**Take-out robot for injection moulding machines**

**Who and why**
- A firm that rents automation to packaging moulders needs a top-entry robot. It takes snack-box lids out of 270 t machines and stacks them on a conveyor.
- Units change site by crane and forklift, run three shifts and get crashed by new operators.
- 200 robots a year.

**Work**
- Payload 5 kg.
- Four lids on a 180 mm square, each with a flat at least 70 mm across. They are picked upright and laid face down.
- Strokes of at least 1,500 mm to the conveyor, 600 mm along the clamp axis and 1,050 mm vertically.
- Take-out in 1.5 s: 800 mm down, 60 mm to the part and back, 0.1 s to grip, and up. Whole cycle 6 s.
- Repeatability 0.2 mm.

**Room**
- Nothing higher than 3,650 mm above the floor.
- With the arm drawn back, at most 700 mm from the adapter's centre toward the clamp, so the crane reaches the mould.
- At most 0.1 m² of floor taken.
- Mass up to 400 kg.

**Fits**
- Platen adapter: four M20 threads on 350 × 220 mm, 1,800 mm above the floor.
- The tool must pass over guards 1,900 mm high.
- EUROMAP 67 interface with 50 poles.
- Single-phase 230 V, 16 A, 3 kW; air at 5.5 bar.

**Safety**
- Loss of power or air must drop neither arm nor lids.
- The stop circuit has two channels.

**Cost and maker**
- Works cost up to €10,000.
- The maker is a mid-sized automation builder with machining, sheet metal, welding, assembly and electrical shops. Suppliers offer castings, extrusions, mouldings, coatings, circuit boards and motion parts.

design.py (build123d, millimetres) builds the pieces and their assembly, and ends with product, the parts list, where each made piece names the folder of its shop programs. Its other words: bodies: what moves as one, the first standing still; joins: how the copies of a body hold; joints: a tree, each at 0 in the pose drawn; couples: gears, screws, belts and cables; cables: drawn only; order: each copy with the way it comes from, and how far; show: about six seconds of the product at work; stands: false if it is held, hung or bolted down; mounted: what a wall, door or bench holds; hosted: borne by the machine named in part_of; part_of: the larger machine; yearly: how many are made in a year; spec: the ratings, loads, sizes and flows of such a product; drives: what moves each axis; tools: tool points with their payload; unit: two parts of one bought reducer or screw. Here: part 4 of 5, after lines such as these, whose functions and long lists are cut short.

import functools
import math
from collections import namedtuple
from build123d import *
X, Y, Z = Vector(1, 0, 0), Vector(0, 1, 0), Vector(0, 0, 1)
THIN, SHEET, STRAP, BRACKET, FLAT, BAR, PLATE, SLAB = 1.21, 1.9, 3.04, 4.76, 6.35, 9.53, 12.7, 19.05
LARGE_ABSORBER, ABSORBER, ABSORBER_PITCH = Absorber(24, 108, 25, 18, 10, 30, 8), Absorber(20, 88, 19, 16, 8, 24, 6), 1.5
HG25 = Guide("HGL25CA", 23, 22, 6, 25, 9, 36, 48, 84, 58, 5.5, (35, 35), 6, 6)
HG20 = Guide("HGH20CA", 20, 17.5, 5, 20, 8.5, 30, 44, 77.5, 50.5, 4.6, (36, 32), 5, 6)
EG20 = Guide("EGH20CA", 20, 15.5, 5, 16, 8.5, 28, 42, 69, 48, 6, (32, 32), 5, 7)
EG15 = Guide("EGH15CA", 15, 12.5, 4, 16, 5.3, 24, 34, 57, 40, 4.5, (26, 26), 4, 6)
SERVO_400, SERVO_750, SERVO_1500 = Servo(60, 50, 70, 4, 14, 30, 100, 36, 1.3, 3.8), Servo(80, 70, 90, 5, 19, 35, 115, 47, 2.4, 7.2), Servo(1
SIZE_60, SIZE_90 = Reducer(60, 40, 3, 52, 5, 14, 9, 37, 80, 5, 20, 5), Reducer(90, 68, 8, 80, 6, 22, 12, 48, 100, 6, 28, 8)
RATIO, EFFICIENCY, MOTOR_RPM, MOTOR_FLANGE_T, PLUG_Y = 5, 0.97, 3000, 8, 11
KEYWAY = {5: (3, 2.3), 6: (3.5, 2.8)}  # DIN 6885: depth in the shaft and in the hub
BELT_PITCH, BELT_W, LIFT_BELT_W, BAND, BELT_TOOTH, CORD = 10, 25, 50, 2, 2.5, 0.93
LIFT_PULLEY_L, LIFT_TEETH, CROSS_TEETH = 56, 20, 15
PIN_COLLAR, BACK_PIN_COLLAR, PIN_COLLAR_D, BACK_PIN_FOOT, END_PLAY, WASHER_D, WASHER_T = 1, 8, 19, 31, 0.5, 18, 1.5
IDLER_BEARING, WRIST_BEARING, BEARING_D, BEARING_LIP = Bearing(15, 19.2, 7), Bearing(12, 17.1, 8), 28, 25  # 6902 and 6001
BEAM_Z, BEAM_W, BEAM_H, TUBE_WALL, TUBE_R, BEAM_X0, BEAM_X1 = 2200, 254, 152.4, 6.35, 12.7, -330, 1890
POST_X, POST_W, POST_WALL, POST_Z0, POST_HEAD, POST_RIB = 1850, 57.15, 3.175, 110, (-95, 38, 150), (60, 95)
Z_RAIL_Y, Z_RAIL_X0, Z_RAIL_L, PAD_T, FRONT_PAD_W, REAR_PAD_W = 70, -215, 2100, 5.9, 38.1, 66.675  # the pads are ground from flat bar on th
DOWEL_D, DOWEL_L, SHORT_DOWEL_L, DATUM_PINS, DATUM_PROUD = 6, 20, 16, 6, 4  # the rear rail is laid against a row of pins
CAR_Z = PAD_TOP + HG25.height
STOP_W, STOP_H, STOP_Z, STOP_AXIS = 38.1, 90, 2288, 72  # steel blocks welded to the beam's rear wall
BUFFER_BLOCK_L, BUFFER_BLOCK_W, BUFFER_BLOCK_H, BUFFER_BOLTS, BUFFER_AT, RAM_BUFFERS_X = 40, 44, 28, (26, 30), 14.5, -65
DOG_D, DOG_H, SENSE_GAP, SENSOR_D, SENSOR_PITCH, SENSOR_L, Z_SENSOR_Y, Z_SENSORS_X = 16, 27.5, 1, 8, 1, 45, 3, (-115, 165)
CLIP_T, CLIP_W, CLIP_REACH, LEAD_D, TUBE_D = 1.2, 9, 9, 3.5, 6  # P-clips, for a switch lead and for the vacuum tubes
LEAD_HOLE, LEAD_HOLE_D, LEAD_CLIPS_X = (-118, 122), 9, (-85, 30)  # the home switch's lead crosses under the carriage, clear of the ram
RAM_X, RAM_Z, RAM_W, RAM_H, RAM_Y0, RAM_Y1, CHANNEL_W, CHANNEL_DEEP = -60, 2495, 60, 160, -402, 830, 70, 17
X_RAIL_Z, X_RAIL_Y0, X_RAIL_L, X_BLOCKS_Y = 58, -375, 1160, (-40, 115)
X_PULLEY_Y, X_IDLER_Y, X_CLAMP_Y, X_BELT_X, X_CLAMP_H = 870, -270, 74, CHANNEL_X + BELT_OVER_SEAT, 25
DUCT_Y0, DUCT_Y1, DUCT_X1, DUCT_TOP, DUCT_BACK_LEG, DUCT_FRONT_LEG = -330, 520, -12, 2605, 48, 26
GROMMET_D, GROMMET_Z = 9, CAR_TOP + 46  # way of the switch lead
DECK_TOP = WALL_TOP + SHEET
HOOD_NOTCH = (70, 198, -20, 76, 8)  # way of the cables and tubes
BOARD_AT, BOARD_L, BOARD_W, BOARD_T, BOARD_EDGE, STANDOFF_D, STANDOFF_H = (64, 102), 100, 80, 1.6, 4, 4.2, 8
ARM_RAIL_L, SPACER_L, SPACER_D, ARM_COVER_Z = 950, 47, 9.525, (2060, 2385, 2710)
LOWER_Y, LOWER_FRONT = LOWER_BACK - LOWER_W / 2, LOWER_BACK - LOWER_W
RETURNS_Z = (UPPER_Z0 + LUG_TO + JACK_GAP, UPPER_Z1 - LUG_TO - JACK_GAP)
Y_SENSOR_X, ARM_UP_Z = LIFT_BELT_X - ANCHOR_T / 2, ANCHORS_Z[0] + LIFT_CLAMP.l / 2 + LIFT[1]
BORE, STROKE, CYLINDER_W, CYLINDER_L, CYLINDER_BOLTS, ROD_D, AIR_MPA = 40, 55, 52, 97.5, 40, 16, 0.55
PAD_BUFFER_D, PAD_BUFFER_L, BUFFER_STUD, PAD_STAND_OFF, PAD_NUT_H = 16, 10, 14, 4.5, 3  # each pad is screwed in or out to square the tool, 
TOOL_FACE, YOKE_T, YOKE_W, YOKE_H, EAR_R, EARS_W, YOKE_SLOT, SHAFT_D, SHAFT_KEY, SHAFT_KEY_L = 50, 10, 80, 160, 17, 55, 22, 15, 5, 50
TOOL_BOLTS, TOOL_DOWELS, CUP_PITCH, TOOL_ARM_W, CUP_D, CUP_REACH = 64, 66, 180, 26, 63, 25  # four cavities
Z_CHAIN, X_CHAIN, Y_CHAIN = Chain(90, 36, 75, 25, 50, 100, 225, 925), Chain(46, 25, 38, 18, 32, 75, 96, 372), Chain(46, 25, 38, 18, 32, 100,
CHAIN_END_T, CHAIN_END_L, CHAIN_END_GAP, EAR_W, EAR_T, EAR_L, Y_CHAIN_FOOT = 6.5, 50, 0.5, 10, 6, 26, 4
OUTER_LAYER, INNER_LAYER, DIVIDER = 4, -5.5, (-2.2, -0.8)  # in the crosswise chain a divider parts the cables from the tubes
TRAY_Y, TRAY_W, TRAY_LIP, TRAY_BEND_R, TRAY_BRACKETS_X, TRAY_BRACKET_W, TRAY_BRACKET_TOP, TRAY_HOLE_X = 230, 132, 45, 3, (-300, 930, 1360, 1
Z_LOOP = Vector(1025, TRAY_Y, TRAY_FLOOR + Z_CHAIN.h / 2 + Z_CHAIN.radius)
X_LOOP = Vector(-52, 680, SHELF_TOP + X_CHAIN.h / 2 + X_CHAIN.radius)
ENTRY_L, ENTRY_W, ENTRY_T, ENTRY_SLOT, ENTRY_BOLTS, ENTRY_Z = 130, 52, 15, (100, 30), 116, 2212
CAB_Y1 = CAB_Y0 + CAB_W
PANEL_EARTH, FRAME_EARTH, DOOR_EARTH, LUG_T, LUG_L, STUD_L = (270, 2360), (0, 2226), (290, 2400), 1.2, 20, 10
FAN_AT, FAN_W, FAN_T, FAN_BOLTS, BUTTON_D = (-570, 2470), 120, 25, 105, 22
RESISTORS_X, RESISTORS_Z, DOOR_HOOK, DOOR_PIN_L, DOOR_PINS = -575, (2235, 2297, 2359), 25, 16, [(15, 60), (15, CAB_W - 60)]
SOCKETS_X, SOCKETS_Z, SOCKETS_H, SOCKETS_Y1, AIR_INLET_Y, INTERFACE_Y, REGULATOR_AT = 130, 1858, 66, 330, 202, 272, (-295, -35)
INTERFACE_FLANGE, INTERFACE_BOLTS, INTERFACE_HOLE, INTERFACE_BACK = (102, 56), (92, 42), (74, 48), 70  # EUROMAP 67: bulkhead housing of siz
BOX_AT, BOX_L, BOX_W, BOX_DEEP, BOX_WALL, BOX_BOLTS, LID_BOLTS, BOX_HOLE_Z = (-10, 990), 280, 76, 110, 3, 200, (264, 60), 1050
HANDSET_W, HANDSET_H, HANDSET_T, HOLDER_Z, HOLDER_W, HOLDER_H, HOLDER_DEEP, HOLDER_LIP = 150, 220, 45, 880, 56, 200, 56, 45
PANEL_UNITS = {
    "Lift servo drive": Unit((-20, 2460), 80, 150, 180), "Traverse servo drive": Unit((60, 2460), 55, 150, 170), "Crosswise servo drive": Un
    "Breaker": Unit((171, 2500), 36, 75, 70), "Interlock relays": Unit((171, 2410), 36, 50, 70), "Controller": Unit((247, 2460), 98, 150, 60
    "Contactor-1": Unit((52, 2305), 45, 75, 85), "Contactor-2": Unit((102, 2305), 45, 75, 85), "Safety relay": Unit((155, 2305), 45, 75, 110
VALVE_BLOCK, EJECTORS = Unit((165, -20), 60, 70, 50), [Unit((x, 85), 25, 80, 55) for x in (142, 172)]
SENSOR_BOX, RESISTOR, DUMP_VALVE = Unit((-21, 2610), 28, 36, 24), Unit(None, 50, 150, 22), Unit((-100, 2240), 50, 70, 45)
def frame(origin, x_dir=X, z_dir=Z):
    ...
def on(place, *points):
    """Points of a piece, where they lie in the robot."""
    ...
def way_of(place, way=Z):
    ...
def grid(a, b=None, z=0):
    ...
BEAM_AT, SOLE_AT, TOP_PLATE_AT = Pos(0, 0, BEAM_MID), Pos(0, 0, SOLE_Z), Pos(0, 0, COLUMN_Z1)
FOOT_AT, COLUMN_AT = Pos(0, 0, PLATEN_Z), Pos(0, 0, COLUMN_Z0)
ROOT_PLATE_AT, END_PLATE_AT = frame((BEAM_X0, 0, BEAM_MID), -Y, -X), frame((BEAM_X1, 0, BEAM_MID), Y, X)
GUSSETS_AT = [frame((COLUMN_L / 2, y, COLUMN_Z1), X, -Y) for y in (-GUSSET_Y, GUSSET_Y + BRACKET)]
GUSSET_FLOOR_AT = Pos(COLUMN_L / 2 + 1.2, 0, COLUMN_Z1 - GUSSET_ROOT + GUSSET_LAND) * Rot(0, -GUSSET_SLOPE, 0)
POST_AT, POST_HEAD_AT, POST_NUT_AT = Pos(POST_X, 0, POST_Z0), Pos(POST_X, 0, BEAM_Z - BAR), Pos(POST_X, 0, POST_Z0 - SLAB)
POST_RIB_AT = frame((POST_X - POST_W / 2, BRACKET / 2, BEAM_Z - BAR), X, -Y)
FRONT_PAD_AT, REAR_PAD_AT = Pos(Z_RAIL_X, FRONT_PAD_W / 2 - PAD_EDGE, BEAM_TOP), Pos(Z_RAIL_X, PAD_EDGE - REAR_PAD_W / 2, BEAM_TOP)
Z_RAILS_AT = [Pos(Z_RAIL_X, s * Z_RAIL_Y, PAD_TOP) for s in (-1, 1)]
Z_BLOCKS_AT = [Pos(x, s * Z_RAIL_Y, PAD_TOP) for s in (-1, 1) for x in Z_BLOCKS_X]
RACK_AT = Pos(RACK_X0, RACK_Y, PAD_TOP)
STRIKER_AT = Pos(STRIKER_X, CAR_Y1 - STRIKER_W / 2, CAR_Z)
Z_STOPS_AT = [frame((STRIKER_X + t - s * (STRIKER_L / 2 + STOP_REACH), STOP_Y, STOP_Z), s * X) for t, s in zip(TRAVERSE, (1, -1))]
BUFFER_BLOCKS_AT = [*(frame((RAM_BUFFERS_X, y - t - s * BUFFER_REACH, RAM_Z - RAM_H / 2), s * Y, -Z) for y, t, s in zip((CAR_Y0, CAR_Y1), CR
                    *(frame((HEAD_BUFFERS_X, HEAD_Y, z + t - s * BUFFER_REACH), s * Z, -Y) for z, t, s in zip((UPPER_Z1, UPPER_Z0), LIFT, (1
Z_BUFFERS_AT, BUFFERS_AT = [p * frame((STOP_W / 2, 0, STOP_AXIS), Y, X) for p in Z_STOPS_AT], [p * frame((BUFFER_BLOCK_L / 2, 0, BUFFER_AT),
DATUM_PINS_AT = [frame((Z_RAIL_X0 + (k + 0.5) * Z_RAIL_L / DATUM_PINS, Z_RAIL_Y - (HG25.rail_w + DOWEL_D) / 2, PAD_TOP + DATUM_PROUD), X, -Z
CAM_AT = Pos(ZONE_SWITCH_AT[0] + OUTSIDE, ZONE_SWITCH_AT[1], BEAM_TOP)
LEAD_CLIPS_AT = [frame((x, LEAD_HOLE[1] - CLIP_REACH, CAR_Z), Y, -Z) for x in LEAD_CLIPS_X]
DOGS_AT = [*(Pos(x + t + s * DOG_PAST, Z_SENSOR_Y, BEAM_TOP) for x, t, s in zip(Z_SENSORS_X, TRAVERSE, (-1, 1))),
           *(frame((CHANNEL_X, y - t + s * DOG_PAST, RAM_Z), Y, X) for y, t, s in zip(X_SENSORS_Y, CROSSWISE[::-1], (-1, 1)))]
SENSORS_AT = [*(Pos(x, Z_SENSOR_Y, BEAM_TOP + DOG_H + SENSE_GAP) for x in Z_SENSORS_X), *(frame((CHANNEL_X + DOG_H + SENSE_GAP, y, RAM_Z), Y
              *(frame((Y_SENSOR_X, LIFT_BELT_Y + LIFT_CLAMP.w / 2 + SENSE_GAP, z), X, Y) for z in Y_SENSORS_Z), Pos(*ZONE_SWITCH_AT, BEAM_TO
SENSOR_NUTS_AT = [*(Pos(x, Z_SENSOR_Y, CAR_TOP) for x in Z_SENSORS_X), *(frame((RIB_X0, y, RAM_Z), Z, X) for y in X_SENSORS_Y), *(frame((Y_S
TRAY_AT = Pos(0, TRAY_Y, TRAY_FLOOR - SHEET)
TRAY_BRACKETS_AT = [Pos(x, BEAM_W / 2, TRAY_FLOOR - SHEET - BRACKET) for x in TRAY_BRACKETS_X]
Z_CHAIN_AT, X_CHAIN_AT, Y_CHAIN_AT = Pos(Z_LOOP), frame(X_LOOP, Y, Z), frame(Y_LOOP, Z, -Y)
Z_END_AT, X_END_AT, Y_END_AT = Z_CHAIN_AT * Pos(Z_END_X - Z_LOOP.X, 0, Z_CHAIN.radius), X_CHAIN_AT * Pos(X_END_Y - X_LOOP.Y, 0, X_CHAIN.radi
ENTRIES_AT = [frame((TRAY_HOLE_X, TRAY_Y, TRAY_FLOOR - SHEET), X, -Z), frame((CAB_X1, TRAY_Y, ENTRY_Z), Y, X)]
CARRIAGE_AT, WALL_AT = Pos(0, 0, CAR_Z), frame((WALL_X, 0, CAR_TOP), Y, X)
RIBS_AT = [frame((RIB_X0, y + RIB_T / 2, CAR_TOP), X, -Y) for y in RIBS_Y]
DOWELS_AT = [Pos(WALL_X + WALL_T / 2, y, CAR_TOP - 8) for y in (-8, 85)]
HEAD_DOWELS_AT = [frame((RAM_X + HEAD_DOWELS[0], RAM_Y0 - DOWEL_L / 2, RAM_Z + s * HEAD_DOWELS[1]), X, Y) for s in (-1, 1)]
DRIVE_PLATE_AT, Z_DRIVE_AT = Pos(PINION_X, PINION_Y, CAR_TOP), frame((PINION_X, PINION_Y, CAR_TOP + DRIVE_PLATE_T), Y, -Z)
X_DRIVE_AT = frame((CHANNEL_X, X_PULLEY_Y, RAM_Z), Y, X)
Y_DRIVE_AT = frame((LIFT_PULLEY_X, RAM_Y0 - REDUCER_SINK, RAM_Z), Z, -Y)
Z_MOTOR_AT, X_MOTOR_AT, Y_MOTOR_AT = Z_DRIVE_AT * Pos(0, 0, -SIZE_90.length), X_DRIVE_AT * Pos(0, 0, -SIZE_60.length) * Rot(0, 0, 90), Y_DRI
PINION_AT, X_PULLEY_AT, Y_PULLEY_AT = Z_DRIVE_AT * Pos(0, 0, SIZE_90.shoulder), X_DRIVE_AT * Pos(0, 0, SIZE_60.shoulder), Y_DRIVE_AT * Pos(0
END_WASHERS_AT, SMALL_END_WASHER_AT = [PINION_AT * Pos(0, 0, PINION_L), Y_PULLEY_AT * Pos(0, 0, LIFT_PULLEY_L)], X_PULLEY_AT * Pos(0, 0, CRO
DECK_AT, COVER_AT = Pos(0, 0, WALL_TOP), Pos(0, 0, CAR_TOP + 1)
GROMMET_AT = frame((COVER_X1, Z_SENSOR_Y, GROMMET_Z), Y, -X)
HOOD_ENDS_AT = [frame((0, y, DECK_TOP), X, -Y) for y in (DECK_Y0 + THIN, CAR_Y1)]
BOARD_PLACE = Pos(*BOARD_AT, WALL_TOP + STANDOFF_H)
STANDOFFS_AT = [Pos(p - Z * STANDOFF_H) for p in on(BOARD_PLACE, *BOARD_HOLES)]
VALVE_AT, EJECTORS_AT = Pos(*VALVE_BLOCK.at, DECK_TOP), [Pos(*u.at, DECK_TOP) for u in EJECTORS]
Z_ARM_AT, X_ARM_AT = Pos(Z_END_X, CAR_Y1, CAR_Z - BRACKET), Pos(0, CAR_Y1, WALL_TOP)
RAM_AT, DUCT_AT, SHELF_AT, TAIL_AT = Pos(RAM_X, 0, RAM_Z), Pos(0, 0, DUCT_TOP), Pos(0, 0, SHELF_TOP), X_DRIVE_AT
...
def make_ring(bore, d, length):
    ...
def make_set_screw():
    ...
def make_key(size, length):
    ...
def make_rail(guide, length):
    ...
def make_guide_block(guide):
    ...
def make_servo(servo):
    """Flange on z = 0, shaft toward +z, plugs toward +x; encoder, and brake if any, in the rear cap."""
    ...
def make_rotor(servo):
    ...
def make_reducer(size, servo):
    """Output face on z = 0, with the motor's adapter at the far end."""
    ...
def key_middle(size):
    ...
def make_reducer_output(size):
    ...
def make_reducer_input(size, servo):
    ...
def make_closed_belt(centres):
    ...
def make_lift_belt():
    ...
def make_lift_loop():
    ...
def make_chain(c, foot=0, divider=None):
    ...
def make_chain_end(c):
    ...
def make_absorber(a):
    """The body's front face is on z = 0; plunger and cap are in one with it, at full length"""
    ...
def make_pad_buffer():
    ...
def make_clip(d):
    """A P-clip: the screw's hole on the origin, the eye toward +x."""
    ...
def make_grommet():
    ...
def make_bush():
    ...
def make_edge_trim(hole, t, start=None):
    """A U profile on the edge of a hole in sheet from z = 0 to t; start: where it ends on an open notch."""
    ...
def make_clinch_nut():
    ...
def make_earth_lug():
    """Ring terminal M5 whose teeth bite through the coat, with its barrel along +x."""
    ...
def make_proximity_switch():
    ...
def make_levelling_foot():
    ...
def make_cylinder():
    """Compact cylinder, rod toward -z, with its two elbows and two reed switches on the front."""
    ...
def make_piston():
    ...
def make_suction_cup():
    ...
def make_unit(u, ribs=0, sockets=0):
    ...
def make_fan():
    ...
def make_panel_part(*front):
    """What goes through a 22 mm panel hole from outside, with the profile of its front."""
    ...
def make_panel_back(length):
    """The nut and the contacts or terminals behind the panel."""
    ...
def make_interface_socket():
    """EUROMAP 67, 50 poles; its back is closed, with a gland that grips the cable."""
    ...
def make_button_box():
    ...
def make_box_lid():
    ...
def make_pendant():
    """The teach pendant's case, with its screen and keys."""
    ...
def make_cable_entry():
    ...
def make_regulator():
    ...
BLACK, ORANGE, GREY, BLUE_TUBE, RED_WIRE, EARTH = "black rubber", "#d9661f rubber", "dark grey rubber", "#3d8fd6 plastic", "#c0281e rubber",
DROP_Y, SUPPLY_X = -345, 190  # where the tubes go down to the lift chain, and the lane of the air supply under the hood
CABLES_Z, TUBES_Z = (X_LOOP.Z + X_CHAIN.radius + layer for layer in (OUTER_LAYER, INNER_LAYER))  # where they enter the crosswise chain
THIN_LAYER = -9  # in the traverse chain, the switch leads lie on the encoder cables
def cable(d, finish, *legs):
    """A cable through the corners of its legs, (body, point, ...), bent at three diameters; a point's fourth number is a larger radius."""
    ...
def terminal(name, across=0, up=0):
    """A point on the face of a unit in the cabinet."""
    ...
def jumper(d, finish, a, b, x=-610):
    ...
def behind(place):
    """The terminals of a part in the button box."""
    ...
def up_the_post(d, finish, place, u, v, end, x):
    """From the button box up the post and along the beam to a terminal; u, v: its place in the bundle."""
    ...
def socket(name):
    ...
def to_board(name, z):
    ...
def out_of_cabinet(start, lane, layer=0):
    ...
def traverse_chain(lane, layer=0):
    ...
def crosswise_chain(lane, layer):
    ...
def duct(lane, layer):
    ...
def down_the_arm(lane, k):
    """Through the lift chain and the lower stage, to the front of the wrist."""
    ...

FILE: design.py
def air_lines():
    top, duct_z = DECK_TOP + VALVE_BLOCK.h, DUCT_TOP - 12
    for k, (x, lane, port) in enumerate(((150, -7.5, (-8, 12)), (172, -1, (8, CYLINDER_L - 14)))):
        end = on(CYLINDER_AT, (port[0], -CYLINDER_W / 2 - 10, port[1] + 16))[0]
        yield cable(6, BLUE_TUBE, ("carriage", (x, -10, top), (x, -10, 2656), (x, 140, 2644), (x, 215, 2644), (20, 240, TUBES_Z)), *crosswise_chain(lane, INNER_LAYER), duct(lane, INNER_LAYER),
                    ("ram", (X_LOOP.X + lane, DROP_Y, duct_z)), *down_the_arm(7 * k - 14, k), ("lower stage", (end.X, LOWER_FRONT - 30, 1645), (end.X, end.Y, 1600), end))
    for k, (u, lane, s) in enumerate(zip(EJECTORS, (5.5, 12), (-1, 1))):
        high, low = on(TOOL_AT, *[(s * CUP_PITCH / 2, z * CUP_PITCH / 2, BRACKET - 20) for z in (1, -1)])
        eye = on(TUBE_CLIPS_AT[k], (CLIP_REACH, 0, TUBE_D / 2 + CLIP_T))[0]
        yield cable(6, BLACK, ("carriage", (u.at[0], u.at[1] + u.l / 2, 2602), (u.at[0], 205, 2602), (30, 245, TUBES_Z)), *crosswise_chain(lane, INNER_LAYER), duct(lane, INNER_LAYER),
                    ("ram", (X_LOOP.X + lane, DROP_Y, duct_z)), *down_the_arm(7 * k, 2 + k), ("lower stage", (eye.X, LOWER_FRONT - 30, 1635), eye + Z * 100, eye - Z * 30),
                    ("flip", low + Vector(0, 75, 35), low + Y * 50, low))  # a free loop from the clip, with slack for the whole flip
        yield cable(6, BLACK, ("flip", high + Vector(0, -2.5, -4), low + Vector(0, -2.5, 4)))
        yield cable(6, BLUE_TUBE, ("carriage", (u.at[0], u.at[1] - u.l / 2, 2615), (u.at[0], VALVE_BLOCK.at[1] + VALVE_BLOCK.l / 2, 2615)))
    ports = on(REGULATOR_PLACE, (42, -12, 36), (42, 12, 36))
    dump_in, dump_out = on(DUMP_VALVE_AT, *[(0, s * DUMP_VALVE.l / 2, 25) for s in (-1, 1)])
    beside_beam = lambda p, x: [p, (p.X, 50, p.Z), (x, dump_in.Y, p.Z)]
    yield cable(10, BLACK, ("frame", *up_from_sockets(AIR_INLET_Y, 45, 680, -5, 2192), (-20, TRAY_Y - 5, 2192), (-150, dump_in.Y, 2202), *beside_beam(ports[0], -240)[::-1]))
    yield cable(10, BLUE_TUBE, ("frame", *beside_beam(ports[1], -235), dump_in - X * 45, dump_in))
    yield cable(10, BLUE_TUBE, ("frame", dump_out, dump_out + X * 50, (60, TRAY_Y - 3, 2215), (180, TRAY_Y - 3, Z_LOOP.Z - Z_CHAIN.radius)), *traverse_chain(-3),
                ("carriage", (165, TRAY_Y + 5, 2560), (SUPPLY_X, TRAY_Y + 5, 2615), (SUPPLY_X, VALVE_BLOCK.at[1] + VALVE_BLOCK.l / 2, 2615)))


def up_from_sockets(y, back, x, lane, z):
    """From the back of a socket at the pedestal's foot up through the entry under the tray."""
    return [(SOCKETS_X + back, y, SOCKETS_Z), (x - 330, y, SOCKETS_Z, 150), (x, TRAY_Y + lane, 2075, 90), (x, TRAY_Y + lane, z)]


def switch_leads():
    tails = [on(p, (0, 0, SENSOR_L))[0] for p in SENSORS_AT]
    (x, y), under, over = LEAD_HOLE, CAR_Z - CLIP_T - LEAD_D / 2, tails[0].Z + 15
    yield cable(3.5, BLACK, ("carriage", tails[0], tails[0] + Z * 15, (x, y, over), (x, y, under - 8), (LEAD_CLIPS_X[0] - 8, y, under), (60, y, under), (60, 172, under), (76, 172, 2500), (76, 172, 2620), (76, 135, 2620), *to_board("J5", 2620)))
    yield cable(3.5, BLACK, ("carriage", tails[1], (tails[1].X, Z_SENSOR_Y, GROMMET_Z), (124, Z_SENSOR_Y, GROMMET_Z), (124, 38, GROMMET_Z), (110, 38, 2540), (110, 38, 2616), *to_board("J4", 2616)))
    yield cable(3.5, BLACK, ("carriage", tails[2], tails[2] + X * 16, (42, tails[2].Y, 2545), (23, -55, 2545), (23, 36, 2545), (34, 36, 2575), (34, 36, 2612), *to_board("J2", 2612)))
    yield cable(3.5, BLACK, ("carriage", tails[3], (56, tails[3].Y, RAM_Z), (56, 37, 2480), (44, 37, 2560), (44, 37, 2620), *to_board("J3", 2620)))
    face = lambda z, x=0: Vector(SENSOR_BOX.at[0] + x, RAM_Y0 + SENSOR_BOX.h, SENSOR_BOX.at[1] + z)
    yield cable(3.5, BLACK, ("ram", tails[4], tails[4] + Y * 20, (Y_SENSOR_X, -352, 2622), face(4) + Y * 26, face(4)))
    yield cable(3.5, BLACK, ("ram", tails[5], tails[5] + Y * 15, face(12) + Y * 21, face(12)))
    for k in range(2):
        tail, port = tails[6 + k], face(12 - 8 * k, 9)
        yield cable(3.5, BLACK, ("ram", tail, tail + Vector(7 - 14 * k, 25, 0), (tail.X + 7 - 14 * k, tail.Y + 25, 2640 - 8 * k), port + Y * 30, port))
    yield cable(4, RED_WIRE, out_of_cabinet(terminal("Interlock relays", -6, 12), 22, THIN_LAYER), *traverse_chain(22, THIN_LAYER), ("carriage", (50, TRAY_Y + 22, CABLES_Z)), *crosswise_chain(16, OUTER_LAYER), duct(16, OUTER_LAYER),
                ("ram", (X_LOOP.X + 16, -300, DUCT_TOP - 20), face(-12, 9) + Y * 20, face(-12, 9)))
    yield cable(3.5, BLACK, out_of_cabinet(terminal("Interlock relays", 6, 12), 30, THIN_LAYER), *traverse_chain(30, THIN_LAYER), ("carriage", (50, TRAY_Y + 30, tails[8].Z + 15), tails[8] + Vector(0, 70, 15), tails[8] + Z * 15, tails[8]))
    yield cable(6, GREY, ("carriage", *to_board("J6", 2645)[::-1], (socket("J6").X, 200, 2645), (10, 230, TUBES_Z)), *crosswise_chain(-14, INNER_LAYER), duct(-14, INNER_LAYER),
                ("ram", (X_LOOP.X - 14, -290, DUCT_TOP - 12), (SENSOR_BOX.at[0] - 12, -345, DUCT_TOP - 12), face(-12) + Y * 14, face(-12)))
    reed = on(CYLINDER_AT, (-16, -CYLINDER_W / 2 - 4, CYLINDER_L - 2))[0]
    yield cable(4, GREY, ("ram", face(-4), face(-4) + Y * 33, (-70, DROP_Y, DUCT_TOP - 12)), *down_the_arm(14, 4), ("lower stage", (reed.X, LOWER_FRONT - 30, 1640), (reed.X, reed.Y - 5, 1600), reed))
    low_reed = on(CYLINDER_AT, (16, -CYLINDER_W / 2 - 2.5, 24))[0]
    yield cable(3, GREY, ("lower stage", low_reed, (low_reed.X + 3, LOWER_FRONT - 8, 1545), (low_reed.X + 3, LOWER_FRONT - 30, 1620), (reed.X, LOWER_FRONT - 30, 1655)))
    yield cable(4, GREY, ("carriage", *to_board("J7", 2615)[::-1], (121, 60, 2615), (121, -5, 2615), (VALVE_BLOCK.at[0] - VALVE_BLOCK.w / 2, -5, 2615)))
    yield cable(4, GREY, ("carriage", *to_board("J8", 2612)[::-1], (EJECTORS[0].at[0] - EJECTORS[0].w / 2, socket("J8").Y, 2612)))
    yield cable(4, GREY, ("carriage", *to_board("J9", 2662)[::-1], (EJECTORS[1].at[0], socket("J9").Y, 2662), (EJECTORS[1].at[0], socket("J9").Y, DECK_TOP + EJECTORS[1].h)))
    yield cable(7, BLACK, out_of_cabinet(terminal("Controller", 0, -56), 8), *traverse_chain(8), ("carriage", (socket("J1").X, TRAY_Y + 8, 2630), *to_board("J1", 2630)))


def cabinet_wiring():
    into_cabinet = lambda lane, z: [(BEAM_X0 + 130, TRAY_Y + lane, z), (BEAM_X0 + 40, TRAY_Y + lane, ENTRY_Z + 6)]
    drives, interface, safety = [f"{axis} servo drive" for axis in ("Lift", "Traverse", "Crosswise")], terminal("Terminal block", 3, 12), lambda across, up: terminal("Safety relay", across, up)
    # Button box and pendant
    yield jumper(8, BLACK, behind(INLET_AT) - Y * 10, behind(MAIN_SWITCH_AT) - Y * 10, POST_X + POST_W / 2 + 20)
    yield jumper(4, RED_WIRE, behind(PENDANT_AT) + Y * 8, behind(STOP_BUTTON_AT) + Y * 8, POST_X + POST_W / 2 + 45)
    yield up_the_post(11, BLACK, MAIN_SWITCH_AT, -4, 0, terminal("Terminal block", 30, -12), -655)
    yield up_the_post(5, RED_WIRE, STOP_BUTTON_AT, 5, -3.5, safety(0, -19), -630)
    yield up_the_post(6, GREY, PENDANT_AT, 5, 3.5, terminal("Controller", 23, 19), -615)
    lead, plugged = on(HANDSET_AT, (-48, -HANDSET_H / 2, HANDSET_T / 2))[0], on(PENDANT_AT, (0, 0, 18))[0]
    yield cable(8, BLACK, ("frame", lead, (lead.X, lead.Y, 450, 80), (plugged.X + 90, plugged.Y + 50, 450, 80), plugged + Vector(90, 0, 0), plugged))
    # EUROMAP 67: guard and stop go to the safety relay, "mould area free" comes from the interlock relays, and only the handshake is the controller's
    yield cable(14, BLACK, ("frame", *up_from_sockets(INTERFACE_Y, INTERFACE_BACK - BRACKET, 728, 5, 2192), *into_cabinet(5, 2192), (-560, TRAY_Y + 5, ENTRY_Z + 6), (-560, interface.Y, interface.Z), interface))
    yield jumper(5, RED_WIRE, terminal("Terminal block", -10, -12), safety(10, -19), -545)
    yield jumper(4, RED_WIRE, terminal("Terminal block", -10, 12), terminal("Interlock relays", 6, -12), -525)
    yield jumper(6, GREY, terminal("Terminal block", 14, 12), terminal("Controller", 20, -19), -500)
    yield jumper(3, RED_WIRE, terminal("Interlock relays", -6, -12), safety(10, 19), -530)
    for finish, pole in ((RED_WIRE, 25), (BLACK, 30)):
        x, end = FAN_AT[0] + 27 + pole, terminal("Terminal block", pole, 12)
        yield cable(2, finish, ("frame", (x, CAB_Y1 - SHEET - FAN_T, FAN_AT[1] - 30), (x, end.Y, FAN_AT[1] - 30), (x, end.Y, end.Z), end))
    # Mains, through both contactors; the drives' control supply goes past them
    yield jumper(8, BLACK, terminal("Terminal block", 20, 12), terminal("Breaker", 0, -19), -540)
    yield jumper(7, BLACK, terminal("Breaker", 5, 19), terminal("Contactor-1", 0, -19), -600)
    yield jumper(7, BLACK, terminal("Contactor-1", 0, 19), terminal("Contactor-2", 0, -19), -530)
    yield jumper(6, BLACK, terminal("Breaker", -5, 19), terminal("Power supply", 0, -19), -620)
    ends = [on(p, (0, RESISTOR.l / 4, RESISTOR.h + 6), (0, -RESISTOR.l / 4, RESISTOR.h + 6)) for p in RESISTORS_AT]
    for k, (name, (resistor, _)) in enumerate(zip(drives, ends)):
        yield jumper(7, BLACK, terminal("Contactor-2", 8 * k - 8, 19), terminal(name, -8, 0))
        yield jumper(4, BLACK, terminal("Breaker", 6 * k - 6, 26), terminal(name, -8, 8), -630 + 5 * k)
        yield jumper(4, GREY, terminal("Controller", -20 + 8 * k, 56), terminal(name, 8, 58), -600 - 6 * k)
        yield jumper(4, RED_WIRE, safety(6 * k - 10, 14), terminal(name, 10, -58), -600 - 5 * k)
        yield cable(5, BLACK, ("frame", terminal(name, 10, 8), (resistor.X, *tuple(terminal(name, 10, 8))[1:]), resistor - Y * 60, resistor))
    # The resistors' thermostats lie in series in the safety relay's loop
    for (_, a), (_, b) in zip(ends, ends[1:]):
        yield cable(3, RED_WIRE, ("frame", a + Z * 5, a + Vector(0, -20, 5), b - Vector(0, 20, 5), b - Z * 5))
    for (_, a), s in ((ends[0], -1), (ends[-1], 1)):
        end = safety(-10, 24 * s)
        yield cable(3, RED_WIRE, ("frame", a + Z * 5 * s, a + Vector(0, -30, 5 * s), (a.X, end.Y, end.Z), end))
    # 24 V
    yield jumper(4, RED_WIRE, terminal("Power supply", 0, 19), terminal("Terminal block", -25, 12), -550)
    yield jumper(4, RED_WIRE, terminal("Terminal block", -18, 12), terminal("Controller", -20, -19), -490)
    yield jumper(4, RED_WIRE, terminal("Terminal block", -25, -12), safety(0, 19), -535)
    for k in (1, 2):
        yield jumper(3, RED_WIRE, safety(-4, 12 + 6 * k), terminal(f"Contactor-{k}", 8, -24), -535 + 5 * k)
    yield jumper(4, RED_WIRE, terminal("Controller", -20, -56), safety(4, 26), -545)
    for lane, across, end in ((-28, -8, safety(0, -26)), (-20, 8, terminal("Controller", -8, -56))):  # the dump valve's coil, and its pressure switch
        start, y = on(DUMP_VALVE_AT, (0, across, DUMP_VALVE.h))[0], TRAY_Y + lane
        yield cable(4, GREY, ("frame", start, (start.X, y, start.Z), (BEAM_X0 + 40, y, ENTRY_Z + 6), (-570, y, ENTRY_Z + 6), (-570, end.Y, end.Z), end))


def earth_wires():
    """From the earth poles of the terminal block, where the mains lead ends, to panel, frame, door and drives."""
    pole = lambda k: terminal("Terminal block", 30 - 6 * k, -12)
    tail = lambda place, more=0: on(place, (LUG_L + more, 0, 2.5))[0]
    panel, beam, door = LUGS_AT
    yield cable(3.5, EARTH, ("frame", pole(1), pole(1) - X * 25, tail(panel, 18) - X * 60, tail(panel, 18), tail(panel)))
    yield cable(3.5, EARTH, ("frame", pole(2), pole(2) - X * 30, (-480, 170, FRAME_EARTH[1]), (-400, 60, FRAME_EARTH[1]), tail(beam, 20), tail(beam)))
    yield cable(3.5, EARTH, ("frame", pole(3), pole(3) - X * 60, (-560, 150, 2200), (-670, 150, 2200), tail(door, 60) + X * 10, tail(door, 20), tail(door)))  # with slack to lay the door aside
    for k, axis in enumerate(("Lift", "Traverse", "Crosswise")):
        yield jumper(3.5, EARTH, pole(4 + k), terminal(f"{axis} servo drive", -8, -62), -612 + 5 * k)


# Bill of materials

def screw_name(s):
    return f"{ {CAP: 'Cap', BUTTON: 'Button', SUNK: 'Countersunk'}[s.standard]} screw M{s.d}x{s.length}"


def screws(standard, d, length):
    """All screws of one size, each on its seat."""
    return [Plane(p + s.way * s.grip, z_dir=s.way).location * make_screw(standard, d, length) for s in SCREWS.values() if s[:3] == (standard, d, length) for p in s.points]


def screws_of(joint):
    s, before = SCREWS[joint], list(SCREWS.values())[:list(SCREWS).index(joint)]
    first = sum(len(t.points) for t in before if t[:3] == s[:3])
    return [f"{screw_name(s)}-{first + k + 1}" for k in range(len(s.points))]


NUTS = [(joint, p - SCREWS[joint].way * t) for joint, (_, t) in CLINCHED.items() for p in SCREWS[joint].points]


def nuts_of(joint):
    return [f"Clinch nut-{k + 1}" for k, (its, _) in enumerate(NUTS) if its == joint]


def at(places, piece):
    return [place * piece for place in places]


def n(name, *numbers):
    return [f"{name}-{k}" for k in numbers]


def one(*names):
    return [f"{name}-1" for name in names]


def made(material, finish, *names, **more):
    return {name: {"folder": name.lower().replace(" ", "_").replace("/", ""), "material": material, "finish": finish, **more} for name in names}


def bought(what, material, finish, grams, *threads):
    return {"bought": what, "material": material, "finish": finish, "grams": grams, **({"threads": [t for group in threads for t in group]} if threads else {})}


def thread(male, d, points, way, depth, pitch=None):
    return [{"male": male, "d": d, "pitch": pitch or PITCH[d], "from": list(Vector(p)), "to": list(Vector(p) + way * depth)} for p in points]


def put(copies, way=Z, travel=60):
    return {"put": [copies] if isinstance(copies, str) else list(copies), "from": [round(v, 4) for v in way], "travel": travel}


def fasten(*joints, more=5):
    return [put(screws_of(j), SCREWS[j].way, SCREWS[j].length + more) for j in joints]


def group(name, first, *steps):
    return {"group": name, "steps": [{"put": [first]}, *steps]}


def looped(belt):
    """A belt is looped over its wheels while its tensioner is slack."""
    return {"put": [belt], "in_place": "wound"}


def bearing(k, name="Bearing"):
    return [f"{name} inner ring-{k}", f"{name} outer ring-{k}"]


def clinch(host):
    """Presses the clinch nuts into a piece."""
    return [put(nuts_of(joint), -SCREWS[joint].way, 5) for joint, (piece, _) in CLINCHED.items() if piece == host]


def earth_steps(stud, lug, way):
    return [put(f"Earth stud-{stud}", -way, 15), put(f"Earth lug-{lug}", way, 15), put(f"Nut M5-{stud}", way, 15)]


def flanges(k, way):
    return [put(f"Flange-{2 * k - 1}", -way, 10), put(f"Flange-{2 * k}", way, 10)]


def idler_steps(k, joint):
    """Flanges and bearings onto an idler, then pin, idler and washer onto their seat."""
    way = way_of(IDLERS_AT[k - 1])
    return [group(f"idler {k}", f"Idler-{k}", *flanges(k, way), put(bearing(2 * k - 1), -way, 15), put(bearing(2 * k), way, 15)),
            put(f"Idler pin-{k}", way), put(f"@idler {k}", way), put(f"Washer M8-{k}", way, 10), *fasten(joint)]


def back_idler_steps(k, way):
    """A back idler is built up on its pin, and slid along the lift belt into its bend."""
    return [group(f"back idler {k}", f"Back idler-{k}", put(bearing(2 * k + 5), Y, 15), put(bearing(2 * k + 6), -Y, 15), put(f"Back idler pin-{k}", Y, 70), put(f"Washer M8-{k + 3}", -Y, 10)), put(f"@back idler {k}", way, 130)]


def buffer_steps(k):
    """A shock absorber is screwed into its block from behind, and locked."""
    back = -way_of(BUFFERS_AT[k - 1])
    return [group(f"buffer {k}", f"Buffer block-{k}", put(f"Buffer-{k}", back, 75), put(f"Buffer nut-{k}", back, 55)), put(f"@buffer {k}", way_of(BUFFER_BLOCKS_AT[k - 1]))]


def pad_steps(k):
    way = way_of(PAD_NUTS_AT[k - 1])
    return [group(f"pad {k}", f"Pad buffer-{k}", put(f"Nut M6-{k}", -way, 15)), put(f"@pad {k}", way, 15)]


def drive_steps(axis, place, key, wheel, washer, joint):
    """A reducer on its plate, and its keyed wheel."""
    way, (case, output, hub) = way_of(place), DRIVE_PARTS[axis][:3]
    return [put([case, output, hub], -way), *fasten(f"{axis} reducer"), put(key, way_of(place, X), 10), put(wheel, way), put(washer, way, 10), *fasten(joint)]


def motor_steps(axis, place):
    return [put(DRIVE_PARTS[axis][3:], -way_of(place)), *fasten(f"{axis} motor", more=160), *fasten(f"{axis} hub", more=45)]


def speed(radius):
    return round(MOTOR_RPM / RATIO / 60 * math.tau * radius)


def servo_drive(joint, axis, servo, radius, **more):
    force = lambda torque: round(torque * RATIO * EFFICIENCY / radius * 1000)
    return {"joint": joint, "by": DRIVE_PARTS[axis][3:], "rated": force(servo.torque), "peak": force(servo.peak), "speed": speed(radius), **more}


def hinge(name, carrier, place, **more):
    return {"name": name, "type": "hinge", "on": carrier, "moves": name, "at": list(place.position), "axis": [round(v) for v in way_of(place)], **more}


def slide(name, carrier, moves, place, way, travel):
    return {"name": name, "type": "slide", "on": carrier, "moves": moves, "at": list(place.position), "axis": list(way), "range": list(travel)}


DRIVE_PARTS = {"traverse": one("Traverse reducer", "Reducer output 90", "Traverse reducer input", "Traverse motor", "Traverse rotor"),
               "crosswise": one("Crosswise reducer", "Reducer output 60", "Crosswise reducer input", "Crosswise motor", "Crosswise rotor"),
               "lift": ["Lift reducer-1", "Reducer output 90-2", *one("Lift reducer input", "Lift motor", "Lift rotor")]}
BELT_FEED = CROSS_TEETH * BELT_PITCH / 360  # mm of belt for one degree of a 15-tooth wheel
KEYS_AT = [p * Pos(s.shaft / 2 - KEYWAY[s.key][0], 0, key_middle(s)) for p, s in ((Z_DRIVE_AT, SIZE_90), (Y_DRIVE_AT, SIZE_90), (X_DRIVE_AT, SIZE_60))]
PANEL_PARTS = {"Main switch": (MAIN_SWITCH_AT, BOX_WALL), "Stop button": (STOP_BUTTON_AT, BOX_WALL), "Pendant socket": (PENDANT_AT, BOX_WALL), "Mains inlet": (INLET_AT, BOX_WALL), "Air inlet": (AIR_INLET_AT, BRACKET)}
BOX_PARTS, PANEL_COPIES = list(PANEL_PARTS)[:4], [name if name[-1].isdigit() else f"{name}-1" for name in PANEL_UNITS]
BACKS_AT = {name: place * Pos(0, 0, -t) for name, (place, t) in PANEL_PARTS.items()}
unit = lambda name, *details: UNITS_AT[name] * make_unit(PANEL_UNITS[name], *details)

if __name__ == "__main__":
    assembly = Compound(children=[
        FOOT_AT * make_foot_plate(),  # Foot plate-1
        COLUMN_AT * make_column(),  # Column-1
        TOP_PLATE_AT * make_top_plate(),  # Top plate-1
        *at(GUSSETS_AT, make_gusset()),  # Gusset
        GUSSET_FLOOR_AT * make_gusset_floor(),  # Gusset floor-1
        BEAM_AT * make_beam(),  # Beam-1
        SOLE_AT * make_sole_plate(),  # Sole plate-1
        ROOT_PLATE_AT * make_root_plate(),  # Root plate-1
        END_PLATE_AT * make_end_plate(),  # End plate-1
        FRONT_PAD_AT * make_front_pad(),  # Front pad-1
        REAR_PAD_AT * make_rear_pad(),  # Rear pad-1
        POST_AT * make_post(),  # Post-1
        POST_HEAD_AT * make_post_head(),  # Post head-1
        POST_RIB_AT * make_post_rib(),  # Post rib-1
        POST_NUT_AT * make_post_base(),  # Post base-1
        Pos(POST_X, 0, 0) * make_levelling_foot(),  # Levelling foot-1
        POST_NUT_AT * Pos(0, 0, -18) * make_nut(20, 30, 18),  # Nut M20-1
        *at(DATUM_PINS_AT + TOOL_DOWELS_AT, make_ring(0, DOWEL_D, SHORT_DOWEL_L)),  # Short dowel
        *at(Z_RAILS_AT, make_rail(HG25, Z_RAIL_L)),  # Traverse rail
        *at(Z_BLOCKS_AT, make_guide_block(HG25)),  # Guide block 25
        RACK_AT * make_rack(),  # Rack-1
        *at(Z_STOPS_AT, make_traverse_stop()),  # Traverse stop
        *at(Z_BUFFERS_AT, make_absorber(LARGE_ABSORBER)),  # Traverse buffer
        *at([p * Pos(0, 0, -STOP_W - LARGE_ABSORBER.nut_h) for p in Z_BUFFERS_AT], make_nut(LARGE_ABSORBER.d, LARGE_ABSORBER.nut_flats, LARGE_ABSORBER.nut_h)),  # Traverse buffer nut
        CAM_AT * make_zone_cam(),  # Zone cam-1
        *at(DOGS_AT, make_switch_dog()),  # Switch dog
        *at(TRAY_BRACKETS_AT, make_tray_bracket()),  # Tray bracket
        TRAY_AT * make_tray(),  # Tray-1
        Z_CHAIN_AT * make_chain(Z_CHAIN),  # Traverse chain-1
        *at(ENTRIES_AT, make_cable_entry()),  # Cable entry
        REGULATOR_PLACE * make_regulator(),  # Filter regulator-1
        DUMP_VALVE_AT * make_unit(DUMP_VALVE),  # Dump valve-1
        BOX_PLACE * make_button_box(),  # Button box-1
        BOX_LID_AT * make_box_lid(),  # Box lid-1
        HOLDER_AT * make_pendant_holder(),  # Pendant holder-1
        HANDSET_AT * make_pendant(),  # Pendant-1
        HANDSET_AT * Pos(45, 85, HANDSET_T) * revolved([(0, 0), (11, 0), (11, 10), (16, 13), (16, 19), (10, 23), (0, 23)]),  # Pendant stop-1
        SOCKETS_AT * make_socket_bracket(),  # Socket bracket-1
        INTERFACE_AT * make_interface_socket(),  # Interface socket-1
        INLET_AT * make_panel_part((16, 0), (16, 6), (14, 6), (14, 26)),  # Mains inlet-1
        BACKS_AT["Mains inlet"] * make_panel_back(45),  # Mains inlet back-1
        AIR_INLET_AT * make_panel_part((14, 0), (14, 8), (7, 8), (7, 20), (5, 22), (6, 28)),  # Air inlet-1
        BACKS_AT["Air inlet"] * make_panel_back(45),  # Air inlet back-1
        CABINET_AT * make_cabinet(),  # Cabinet-1
        *at(CAB_LIDS_AT, make_cabinet_lid()),  # Cabinet lid
        BACKING_AT * make_backing_plate(),  # Backing plate-1
        *at(STUDS_AT, make_ring(0, 5, STUD_L)),  # Earth stud
        *at(DOOR_PINS_AT, make_ring(0, 5, DOOR_PIN_L)),  # Door pin
        *at(LUGS_AT, make_earth_lug()),  # Earth lug
        *at([p * Pos(0, 0, LUG_T) for p in LUGS_AT[::2]], make_nut(5, 8, 4.7)),  # Nut M5
        *at([Plane(p, z_dir=-SCREWS[joint].way).location for joint, p in NUTS], make_clinch_nut()),  # Clinch nut
        DOOR_AT * make_door(),  # Door-1
        PANEL_AT * make_panel(),  # Panel-1

        *at(SPACERS_AT, make_spacer()),  # Spacer
        unit("Lift servo drive", 4, 3),  # Lift servo drive-1
        unit("Traverse servo drive", 3, 3),  # Traverse servo drive-1
        unit("Crosswise servo drive", 2, 3),  # Crosswise servo drive-1
        *at(RESISTORS_AT, make_unit(RESISTOR, 5, 2)),  # Braking resistor
        unit("Controller", 0, 4),  # Controller-1
        unit("Power supply", 6, 2),  # Power supply-1
        *[unit(name, 0, 2) for name in n("Contactor", 1, 2)],  # Contactor
        unit("Interlock relays", 0, 2),  # Interlock relays-1
        unit("Breaker", 0, 2),  # Breaker-1
        unit("Safety relay", 0, 2),  # Safety relay-1
        unit("Terminal block", 0, 2),  # Terminal block-1
        FAN_PLACE * make_fan(),  # Fan-1
        MAIN_SWITCH_AT * make_panel_part((32, 0), (32, 8), (18, 10), (16, 32)),  # Main switch-1
        BACKS_AT["Main switch"] * make_panel_back(45),  # Main switch back-1
        STOP_BUTTON_AT * make_panel_part((15, 0), (15, 14), (20, 18), (20, 26), (12, 31)),  # Stop button-1
        BACKS_AT["Stop button"] * make_panel_back(45),  # Stop button back-1
        PENDANT_AT * make_panel_part((15, 0), (15, 4), (12, 4), (12, 18)),  # Pendant socket-1
        BACKS_AT["Pendant socket"] * make_panel_back(45),  # Pendant socket back-1
        CARRIAGE_AT * make_carriage_plate(),  # Carriage plate-1
        WALL_AT * make_wall(),  # Wall-1
        *at(DOWELS_AT + HEAD_DOWELS_AT, make_ring(0, DOWEL_D, DOWEL_L)),  # Dowel
        *at(RIBS_AT, make_rib()),  # Rib
        DRIVE_PLATE_AT * make_drive_plate(),  # Drive plate-1
        Z_DRIVE_AT * make_reducer(SIZE_90, SERVO_750),  # Traverse reducer-1
        *at([Z_DRIVE_AT, Y_DRIVE_AT], make_reducer_output(SIZE_90)),  # Reducer output 90
        Z_DRIVE_AT * make_reducer_input(SIZE_90, SERVO_750),  # Traverse reducer input-1
        Z_MOTOR_AT * make_servo(SERVO_750),  # Traverse motor-1
        Z_MOTOR_AT * make_rotor(SERVO_750),  # Traverse rotor-1
        PINION_AT * make_pinion(),  # Pinion-1
        *at(KEYS_AT[:2], make_key(SIZE_90.key, SIZE_90.key_l)),  # Key 6x28
        *at(END_WASHERS_AT, make_end_washer()),  # End washer
        *at(BUFFER_BLOCKS_AT, make_buffer_block()),  # Buffer block
        *at(BUFFERS_AT, make_absorber(ABSORBER)),  # Buffer
        *at([p * Pos(0, 0, -BUFFER_BLOCK_L - ABSORBER.nut_h) for p in BUFFERS_AT], make_nut(ABSORBER.d, ABSORBER.nut_flats, ABSORBER.nut_h)),  # Buffer nut
        STRIKER_AT * make_striker(),  # Striker-1
        *at(LEAD_CLIPS_AT, make_clip(LEAD_D)),  # Lead clip
        *at(SENSORS_AT, make_proximity_switch()),  # Proximity switch
        *at(SENSOR_NUTS_AT, make_nut(8, 13, 4)),  # Switch nut
        Z_ARM_AT * make_traverse_chain_arm(),  # Traverse chain arm-1
        Z_END_AT * make_chain_end(Z_CHAIN),  # Traverse chain end-1
        COVER_AT * make_drive_cover(),  # Drive cover-1
        GROMMET_AT * make_grommet(),  # Grommet-1
        DECK_AT * make_deck(),  # Deck-1
        DECK_AT * make_hood(),  # Hood-1
        HOOD_ENDS_AT[0] * make_hood_front(),  # Hood front-1
        HOOD_ENDS_AT[1] * make_hood_rear(),  # Hood rear-1
        HOOD_ENDS_AT[1] * make_edge_trim(HOOD_NOTCH, THIN, 1),  # Hood trim-1
        *at(STANDOFFS_AT, make_ring(3, STANDOFF_D, STANDOFF_H)),  # Standoff
        BOARD_PLACE * make_io_board(),  # IO board-1
        VALVE_AT * make_unit(VALVE_BLOCK, 2),  # Valve block-1
        *at(EJECTORS_AT, make_unit(EJECTORS[0])),  # Vacuum ejector
        X_ARM_AT * make_crosswise_chain_arm(),  # Crosswise chain arm-1
        *at([X_END_AT, Y_END_AT], make_chain_end(X_CHAIN)),  # Chain end
        *at(X_BLOCKS_AT, make_guide_block(HG20)),  # Crosswise block
        *at(Y_BLOCKS_AT, make_guide_block(EG20)),  # Guide block 20
        *at(CLAMPS_AT[:3], make_clamp_plate()),  # Clamp plate
        *at(CLAMPS_AT[3:], make_lift_clamp_plate()),  # Lift clamp plate
        X_CLAMP_BACK_AT * make_clamp_back(),  # Clamp back-1
        X_CLAMP_BLOCK_AT * make_crosswise_clamp_block(),  # Crosswise clamp block-1
        RAM_AT * make_ram(),  # Ram-1
        *at(X_RAILS_AT, make_rail(HG20, X_RAIL_L)),  # Crosswise rail
        TAIL_AT * make_tail_plate(),  # Tail plate-1
        X_DRIVE_AT * make_reducer(SIZE_60, SERVO_400),  # Crosswise reducer-1
        X_DRIVE_AT * make_reducer_output(SIZE_60),  # Reducer output 60-1
        X_DRIVE_AT * make_reducer_input(SIZE_60, SERVO_400),  # Crosswise reducer input-1
        X_MOTOR_AT * make_servo(SERVO_400),  # Crosswise motor-1
        X_MOTOR_AT * make_rotor(SERVO_400),  # Crosswise rotor-1
        X_PULLEY_AT * make_crosswise_pulley(),  # Crosswise pulley-1
        KEYS_AT[2] * make_key(SIZE_60.key, SIZE_60.key_l),  # Key 5x20-1
        SMALL_END_WASHER_AT * make_small_end_washer(),  # Small end washer-1
        X_BELT_AT * make_closed_belt(X_PULLEY_Y - X_IDLER_Y),  # Crosswise belt-1
        *at(SLIDERS_AT, make_slider()),  # Slider
        JACK_BLOCK_AT * make_jack_block(),  # Jack block-1
        *at(PINS_AT, make_idler_pin()),  # Idler pin
        *at(IDLERS_AT, make_idler()),  # Idler
        *at(FLANGES_AT, make_flange()),  # Flange
        *at(BACK_PINS_AT, make_back_idler_pin()),  # Back idler pin
        *at(BACK_IDLERS_AT, make_back_idler()),  # Back idler
        *at(BEARINGS_AT, make_ring(*IDLER_BEARING)),  # Bearing inner ring
        *at(BEARINGS_AT, make_ring(IDLER_BEARING.ring + 0.1, BEARING_D, IDLER_BEARING.w)),  # Bearing outer ring
        *at(WRIST_BEARINGS_AT, make_ring(*WRIST_BEARING)),  # Wrist bearing inner ring
        *at(WRIST_BEARINGS_AT, make_ring(WRIST_BEARING.ring + 0.1, BEARING_D, WRIST_BEARING.w)),  # Wrist bearing outer ring
        *at([p * Pos(0, 0, w + END_PLAY) for p, w in WHEELS_AT], make_ring(8.4, WASHER_D, WASHER_T)),  # Washer M8
        DUCT_AT * make_duct(),  # Duct-1
        SHELF_AT * make_chain_shelf(),  # Chain shelf-1
        X_CHAIN_AT * make_chain(X_CHAIN, divider=DIVIDER),  # Crosswise chain-1
        HEAD_AT * make_head_plate(),  # Head plate-1
        Y_DRIVE_AT * make_reducer(SIZE_90, SERVO_1500),  # Lift reducer-1
        Y_DRIVE_AT * make_reducer_input(SIZE_90, SERVO_1500),  # Lift reducer input-1
        Y_MOTOR_AT * make_servo(SERVO_1500),  # Lift motor-1
        Y_MOTOR_AT * make_rotor(SERVO_1500),  # Lift rotor-1
        Y_PULLEY_AT * make_lift_pulley(),  # Lift pulley-1
        LIFT_LOOP_AT * make_lift_loop(),  # Lift belt loop-1
        HEAD_CLAMP_AT * make_head_clamp_block(),  # Head clamp block-1
        GUARD_AT * make_lift_guard(),  # Lift guard-1
        GUARD_SPACER_PLACE * make_guard_spacer(),  # Guard spacer-1
        HEAD_COVER_AT * make_head_cover(),  # Head cover-1
        SENSOR_BOX_AT * make_unit(SENSOR_BOX),  # Sensor box-1
        Y_CHAIN_AT * make_chain(Y_CHAIN, Y_CHAIN_FOOT),  # Lift chain-1
        UPPER_AT * make_upper_stage(),  # Upper stage-1
        Y_RAIL_AT * make_rail(EG20, ARM_RAIL_L),  # Lift rail-1
        LOWER_RAIL_AT * make_rail(EG15, ARM_RAIL_L),  # Lower rail-1
        *at(ARM_ENDS_AT, make_arm_end()),  # Arm end
        *at([p * Pos(0, 0, PAD_STAND_OFF) for p in PAD_NUTS_AT], make_pad_buffer()),  # Pad buffer
        *at(PAD_NUTS_AT, make_nut(6, 10, PAD_NUT_H)),  # Nut M6
        *at(TUBE_CLIPS_AT, make_clip(TUBE_D)),  # Tube clip
        *at(ANCHORS_AT, make_belt_anchor()),  # Belt anchor
        LIFT_BELT_AT * make_lift_belt(),  # Lift belt-1
        DOUBLING_AT * make_closed_belt(RETURNS_Z[1] - RETURNS_Z[0]),  # Doubling belt-1
        ARM_COVER_AT * make_arm_cover(),  # Arm cover-1
        *at(LOWER_BLOCKS_AT, make_guide_block(EG15)),  # Guide block 15
        LOWER_AT * make_lower_stage(),  # Lower stage-1
        *at(BUSHES_AT, make_bush()),  # Bush
        LOWER_CLAMP_AT * make_lower_clamp_block(),  # Lower clamp block-1
        Y_ARM_AT * make_lift_chain_arm(),  # Lift chain arm-1
        CHEEKS_AT[0] * make_left_cheek(),  # Left cheek-1
        CHEEKS_AT[1] * make_right_cheek(),  # Right cheek-1
        BRIDGE_AT * make_bridge(),  # Bridge-1
        BACKSTAY_AT * make_backstay(),  # Backstay-1
        SHOE_AT * make_rack_shoe(),  # Rack shoe-1
        CYLINDER_AT * make_cylinder(),  # Wrist cylinder-1
        WRIST_AT * make_piston(),  # Wrist piston-1
        WRIST_AT * make_wrist_rack(),  # Wrist rack-1
        SHAFT_AT * Pos(0, 0, -WRIST_PINION_L / 2) * make_wrist_pinion(),  # Wrist pinion-1
        SHAFT_AT * make_flip_shaft(),  # Flip shaft-1
        SHAFT_AT * Pos(SHAFT_D / 2 - KEYWAY[SHAFT_KEY][0], 0, 0) * make_key(SHAFT_KEY, SHAFT_KEY_L),  # Key 5x50-1
        SHAFT_AT * make_flip_yoke(),  # Flip yoke-1
        SHAFT_AT * frame((0, -SHAFT_D / 2 - 8, (YOKE_SLOT + EARS_W) / 4), X, -Y) * make_set_screw(),  # Set screw-1
        TOOL_AT * make_tool_plate(),  # Tool plate-1
        *at(CUPS_AT, make_suction_cup()),  # Suction cup
        *at([p * Pos(0, 0, -BRACKET - 5) for p in CUPS_AT], make_nut(10, 16, 5)),  # Cup nut
        *screws(CAP, 3, 8),  # Cap screw M3x8
        *screws(CAP, 4, 8),  # Cap screw M4x8
        *screws(CAP, 4, 16),  # Cap screw M4x16
        *screws(CAP, 4, 20),  # Cap screw M4x20
        *screws(CAP, 4, 40),  # Cap screw M4x40
        *screws(CAP, 4, 55),  # Cap screw M4x55
        *screws(CAP, 4, 80),  # Cap screw M4x80
        *screws(CAP, 5, 16),  # Cap screw M5x16
        *screws(CAP, 5, 20),  # Cap screw M5x20
        *screws(CAP, 5, 100),  # Cap screw M5x100
        *screws(CAP, 6, 12),  # Cap screw M6x12
        *screws(CAP, 6, 16),  # Cap screw M6x16
        *screws(CAP, 6, 20),  # Cap screw M6x20
        *screws(CAP, 6, 25),  # Cap screw M6x25
        *screws(CAP, 6, 30),  # Cap screw M6x30
        *screws(CAP, 6, 35),  # Cap screw M6x35
        *screws(CAP, 6, 40),  # Cap screw M6x40
        *screws(CAP, 8, 20),  # Cap screw M8x20
        *screws(CAP, 8, 25),  # Cap screw M8x25
        *screws(CAP, 8, 80),  # Cap screw M8x80
        *screws(CAP, 12, 25),  # Cap screw M12x25
        *screws(CAP, 20, 50),  # Cap screw M20x50
        *screws(BUTTON, 4, 8),  # Button screw M4x8
        *screws(BUTTON, 4, 10),  # Button screw M4x10
        *screws(BUTTON, 4, 12),  # Button screw M4x12
        *screws(BUTTON, 4, 20),  # Button screw M4x20
        *screws(BUTTON, 5, 8),  # Button screw M5x8
        *screws(BUTTON, 5, 12),  # Button screw M5x12
        *screws(BUTTON, 6, 16),  # Button screw M6x16
        *screws(BUTTON, 8, 40),  # Button screw M8x40
        *screws(BUTTON, 8, 80),  # Button screw M8x80
        *screws(SUNK, 5, 16),  # Countersunk screw M5x16
        *screws(SUNK, 8, 25),  # Countersunk screw M8x25
        *screws(SUNK, 8, 40),  # Countersunk screw M8x40
    ])

WHITE, BLUE, ANODISED, ZINC, BLACKENED = "#e9ebe6 paint", "#2a78bd paint", "aluminium", "zinc steel", "blackened steel"
S235, DC01, AL, EXTRUDED, C45 = "mild steel S235", "steel DC01", "aluminium 6061-T6", "aluminium 6063-T6", "steel C45"
block_threads = lambda g: thread(False, g.screw, grid(*g.pitch, z=g.height), -Z, g.deep)
reducer_threads = lambda r, s: thread(False, r.bolt, grid(r.circle / math.sqrt(2)), -Z, 2 * r.bolt) + thread(False, s.bolt, grid(s.circle / math.sqrt(2), z=-r.length), Z, 3 * s.bolt)
hub_thread = lambda r, s: thread(False, 5, collar_screw(r, s), -Y, 11)
output_thread = lambda r: thread(False, r.end, [(0, 0, r.reach)], -Z, 2.5 * r.end)
ORIGIN, STUD = [(0, 0, 0)], thread(True, 6, [(0, 0, 0)], -Z, BUFFER_STUD)
absorber = lambda a, joules, grams: bought(f"hydraulic shock absorber M{a.d} x 1.5, stroke {a.stroke}, {joules} J in an emergency", "steel", BLACKENED, grams, thread(True, a.d, ORIGIN, -Z, a.length, ABSORBER_PITCH))
lock_nut = lambda a, grams: bought(f"slim lock nut M{a.d} x 1.5, {a.nut_flats} across flats", "steel", BLACKENED, grams, thread(False, a.d, ORIGIN, Z, a.nut_h, ABSORBER_PITCH))
GUIDE = {g: f"linear ball guide {g.name}, rail and blocks" for g in (HG25, HG20, EG20, EG15)}
PENDANT = "teach pendant 24 V 8 W with screen, enabling switch and emergency stop"
REDUCER_90, REDUCER_60 = "planetary reducer size 90, 5:1, 3200 N radial", "planetary reducer size 60, 5:1"
MOTORS = {"Traverse": ("AC servo motor 230 V 750 W 3000 rpm, high inertia 2.4 kg cm2, with multi-turn absolute encoder", 2000, 1040), "Crosswise": ("AC servo motor 230 V 400 W 3000 rpm, high inertia 0.7 kg cm2, with multi-turn absolute encoder", 1000, 500),
          "Lift": ("AC servo motor 230 V 1500 W 3000 rpm with multi-turn absolute encoder and 24 V holding brake 8 N m", 4800, 1400)}
PANEL_NAMES = {"Main switch": ("lockable rotary main switch 230 V 25 A, 2 poles", "#e2b714 plastic", 45), "Stop button": ("emergency stop button 22 mm, 2 NC contacts 24 V 3 A", "#c0281e plastic", 35),
               "Pendant socket": ("panel socket 19 poles for the teach pendant", "steel", 35), "Mains inlet": ("mains inlet plug 230 V 20 A, 3 poles", "black plastic", 35), "Air inlet": ("bulkhead air coupling for 10 mm tube", "brass", 60)}
CYLINDER, LIFT_BELT, SMALL_CHAIN = "compact air cylinder 40 x 55 with two reed switches and a pilot-operated check valve in each port", "toothed belt T10 x 50, steel cord, open, 1210 long", "cable chain 38 x 18 with end brackets"

# Rails and loads:
# 230 V 16 A, one phase: inlet and main switch in the button box, terminal block, breaker, two contactors in series, the three servo drives. The 24 V supply and the drives' control supply hang behind the breaker, so the encoders keep counting in a stop; their batteries bridge the night.
# Earth goes to the terminal block, and from there to the drives and to a stud or screw of its own on panel, door and beam; the motors' cables carry it to carriage and ram.
# Lift drive 1.5 kW (9 A, 27 A peak), traverse drive 750 W (5 A, 14 A), crosswise drive 400 W (3 A, 8 A): a power and an encoder cable each, through the chains, and a braking resistor each.
# 24 V 6 A: controller and pendant 1.4 A, fan 0.2 A, safety relay, interlock relays and contactor coils 0.8 A, dump valve 0.1 A, lift brake 0.8 A (through the safety relay and the lift drive, in the motor's power cable), IO board 1 A (bus cable).
# The IO board reads six proximity switches, two reed switches and two vacuum switches, and drives the wrist valve's two coils and each ejector's suction and blow-off valve. The controller reads the air's pressure switch.
# Three more switches are wired straight to the interlock relays: arm up, or outside the machine, closes "mould area free" (in series with the controller's contact); the lift's upper limit opens the safety relay.
# The stop button, the pendant's stop, the machine's stop and guard (EUROMAP 67) and the resistors' thermostats open the safety relay on two channels. At once it dumps the air and has the drives brake to rest;
# 0.4 s later it takes their torque off (STO), drops both contactors, whose mirror contacts it watches, and lets the lift's brake in. In a power cut the drives short their motors, and the shock absorbers take the rest.
# Air, 5.5 bar: inlet, filter regulator, dump valve, traverse chain, valve block, and from its manifold the two ejectors; 6 mm tubes to the wrist cylinder and the cups. Without air, check valves hold the wrist and the vacuum; a puff from the blow-off valves lets the parts go.
product = {
    "name": "High-speed take-out robot",
    "yearly": 200,
    "part_of": "injection moulding machine",
    "stands": False,
    "mounted": ["Foot plate-1", *screws_of("platen")],
    "pieces": {
        **made(S235, WHITE, "Foot plate", "Column", "Top plate", "Gusset", "Gusset floor", "Sole plate", "Root plate", "End plate", "Front pad", "Rear pad", "Post", "Post head", "Post rib", "Tray bracket"),
        **made(S235, WHITE, "Traverse stop", threads=thread(False, LARGE_ABSORBER.d, [(-STOP_W / 2, 0, STOP_AXIS)], X, STOP_W, ABSORBER_PITCH)),
        **made(S235, WHITE, "Post base", threads=thread(False, 20, ORIGIN, Z, SLAB)),
        **made(S235, WHITE, "Beam", inside="black paint"),
        **made(DC01, WHITE, "Tray", "Cabinet", "Cabinet lid", "Door", "Duct", "Chain shelf", "Lift guard", "Arm cover", "Pendant holder"),
        **made(S235, WHITE, "Socket bracket", "Traverse chain arm", "Crosswise chain arm", "Lift chain arm"),
        **made(DC01, BLUE, "Drive cover", "Deck", "Hood", "Hood front", "Hood rear", "Head cover"),
        **made("galvanised steel DX51D", ZINC, "Panel"),
        **made(EXTRUDED, WHITE, "Ram", "Upper stage", "Lower stage"),
        **made(AL, ANODISED, "Carriage plate", "Drive plate", "Wall", "Rib", "Buffer block", "Jack block", "Tail plate", "Head plate", "Clamp plate", "Lift clamp plate", "Crosswise clamp block", "Head clamp block", "Lower clamp block",
               "Arm end", "Flange", "Back idler", "Spacer", "Guard spacer", "Left cheek", "Right cheek", "Bridge", "Backstay", "Flip yoke", "Tool plate"),
        **made("aluminium 7075-T6", ANODISED, "Crosswise pulley", "Lift pulley", "Idler"),
        **made(C45, "steel", "Rack"),
        **made(C45, BLACKENED, "Pinion", "End washer", "Small end washer", "Idler pin", "Back idler pin", "Switch dog", "Wrist rack", "Wrist pinion", "Flip shaft"),
        **made(S235, ZINC, "Slider", "Clamp back", "Belt anchor", "Backing plate", "Striker", "Zone cam"),
        **made("phosphor bronze", "bronze", "Rack shoe"),
        **made("FR4", "green plastic", "IO board"),
        "Traverse rail": bought(GUIDE[HG25], "steel", "steel", 6740), "Guide block 25": bought(GUIDE[HG25], "steel", "steel", 420, block_threads(HG25)),
        "Crosswise rail": bought(GUIDE[HG20], "steel", BLACKENED, 2560), "Crosswise block": bought(GUIDE[HG20], "steel", "steel", 300, block_threads(HG20)),
        "Lift rail": bought(GUIDE[EG20], "steel", "steel", 1980), "Guide block 20": bought(GUIDE[EG20], "steel", "steel", 240, block_threads(EG20)),
        "Lower rail": bought(GUIDE[EG15], "steel", "steel", 1190), "Guide block 15": bought(GUIDE[EG15], "steel", "steel", 150, block_threads(EG15)),
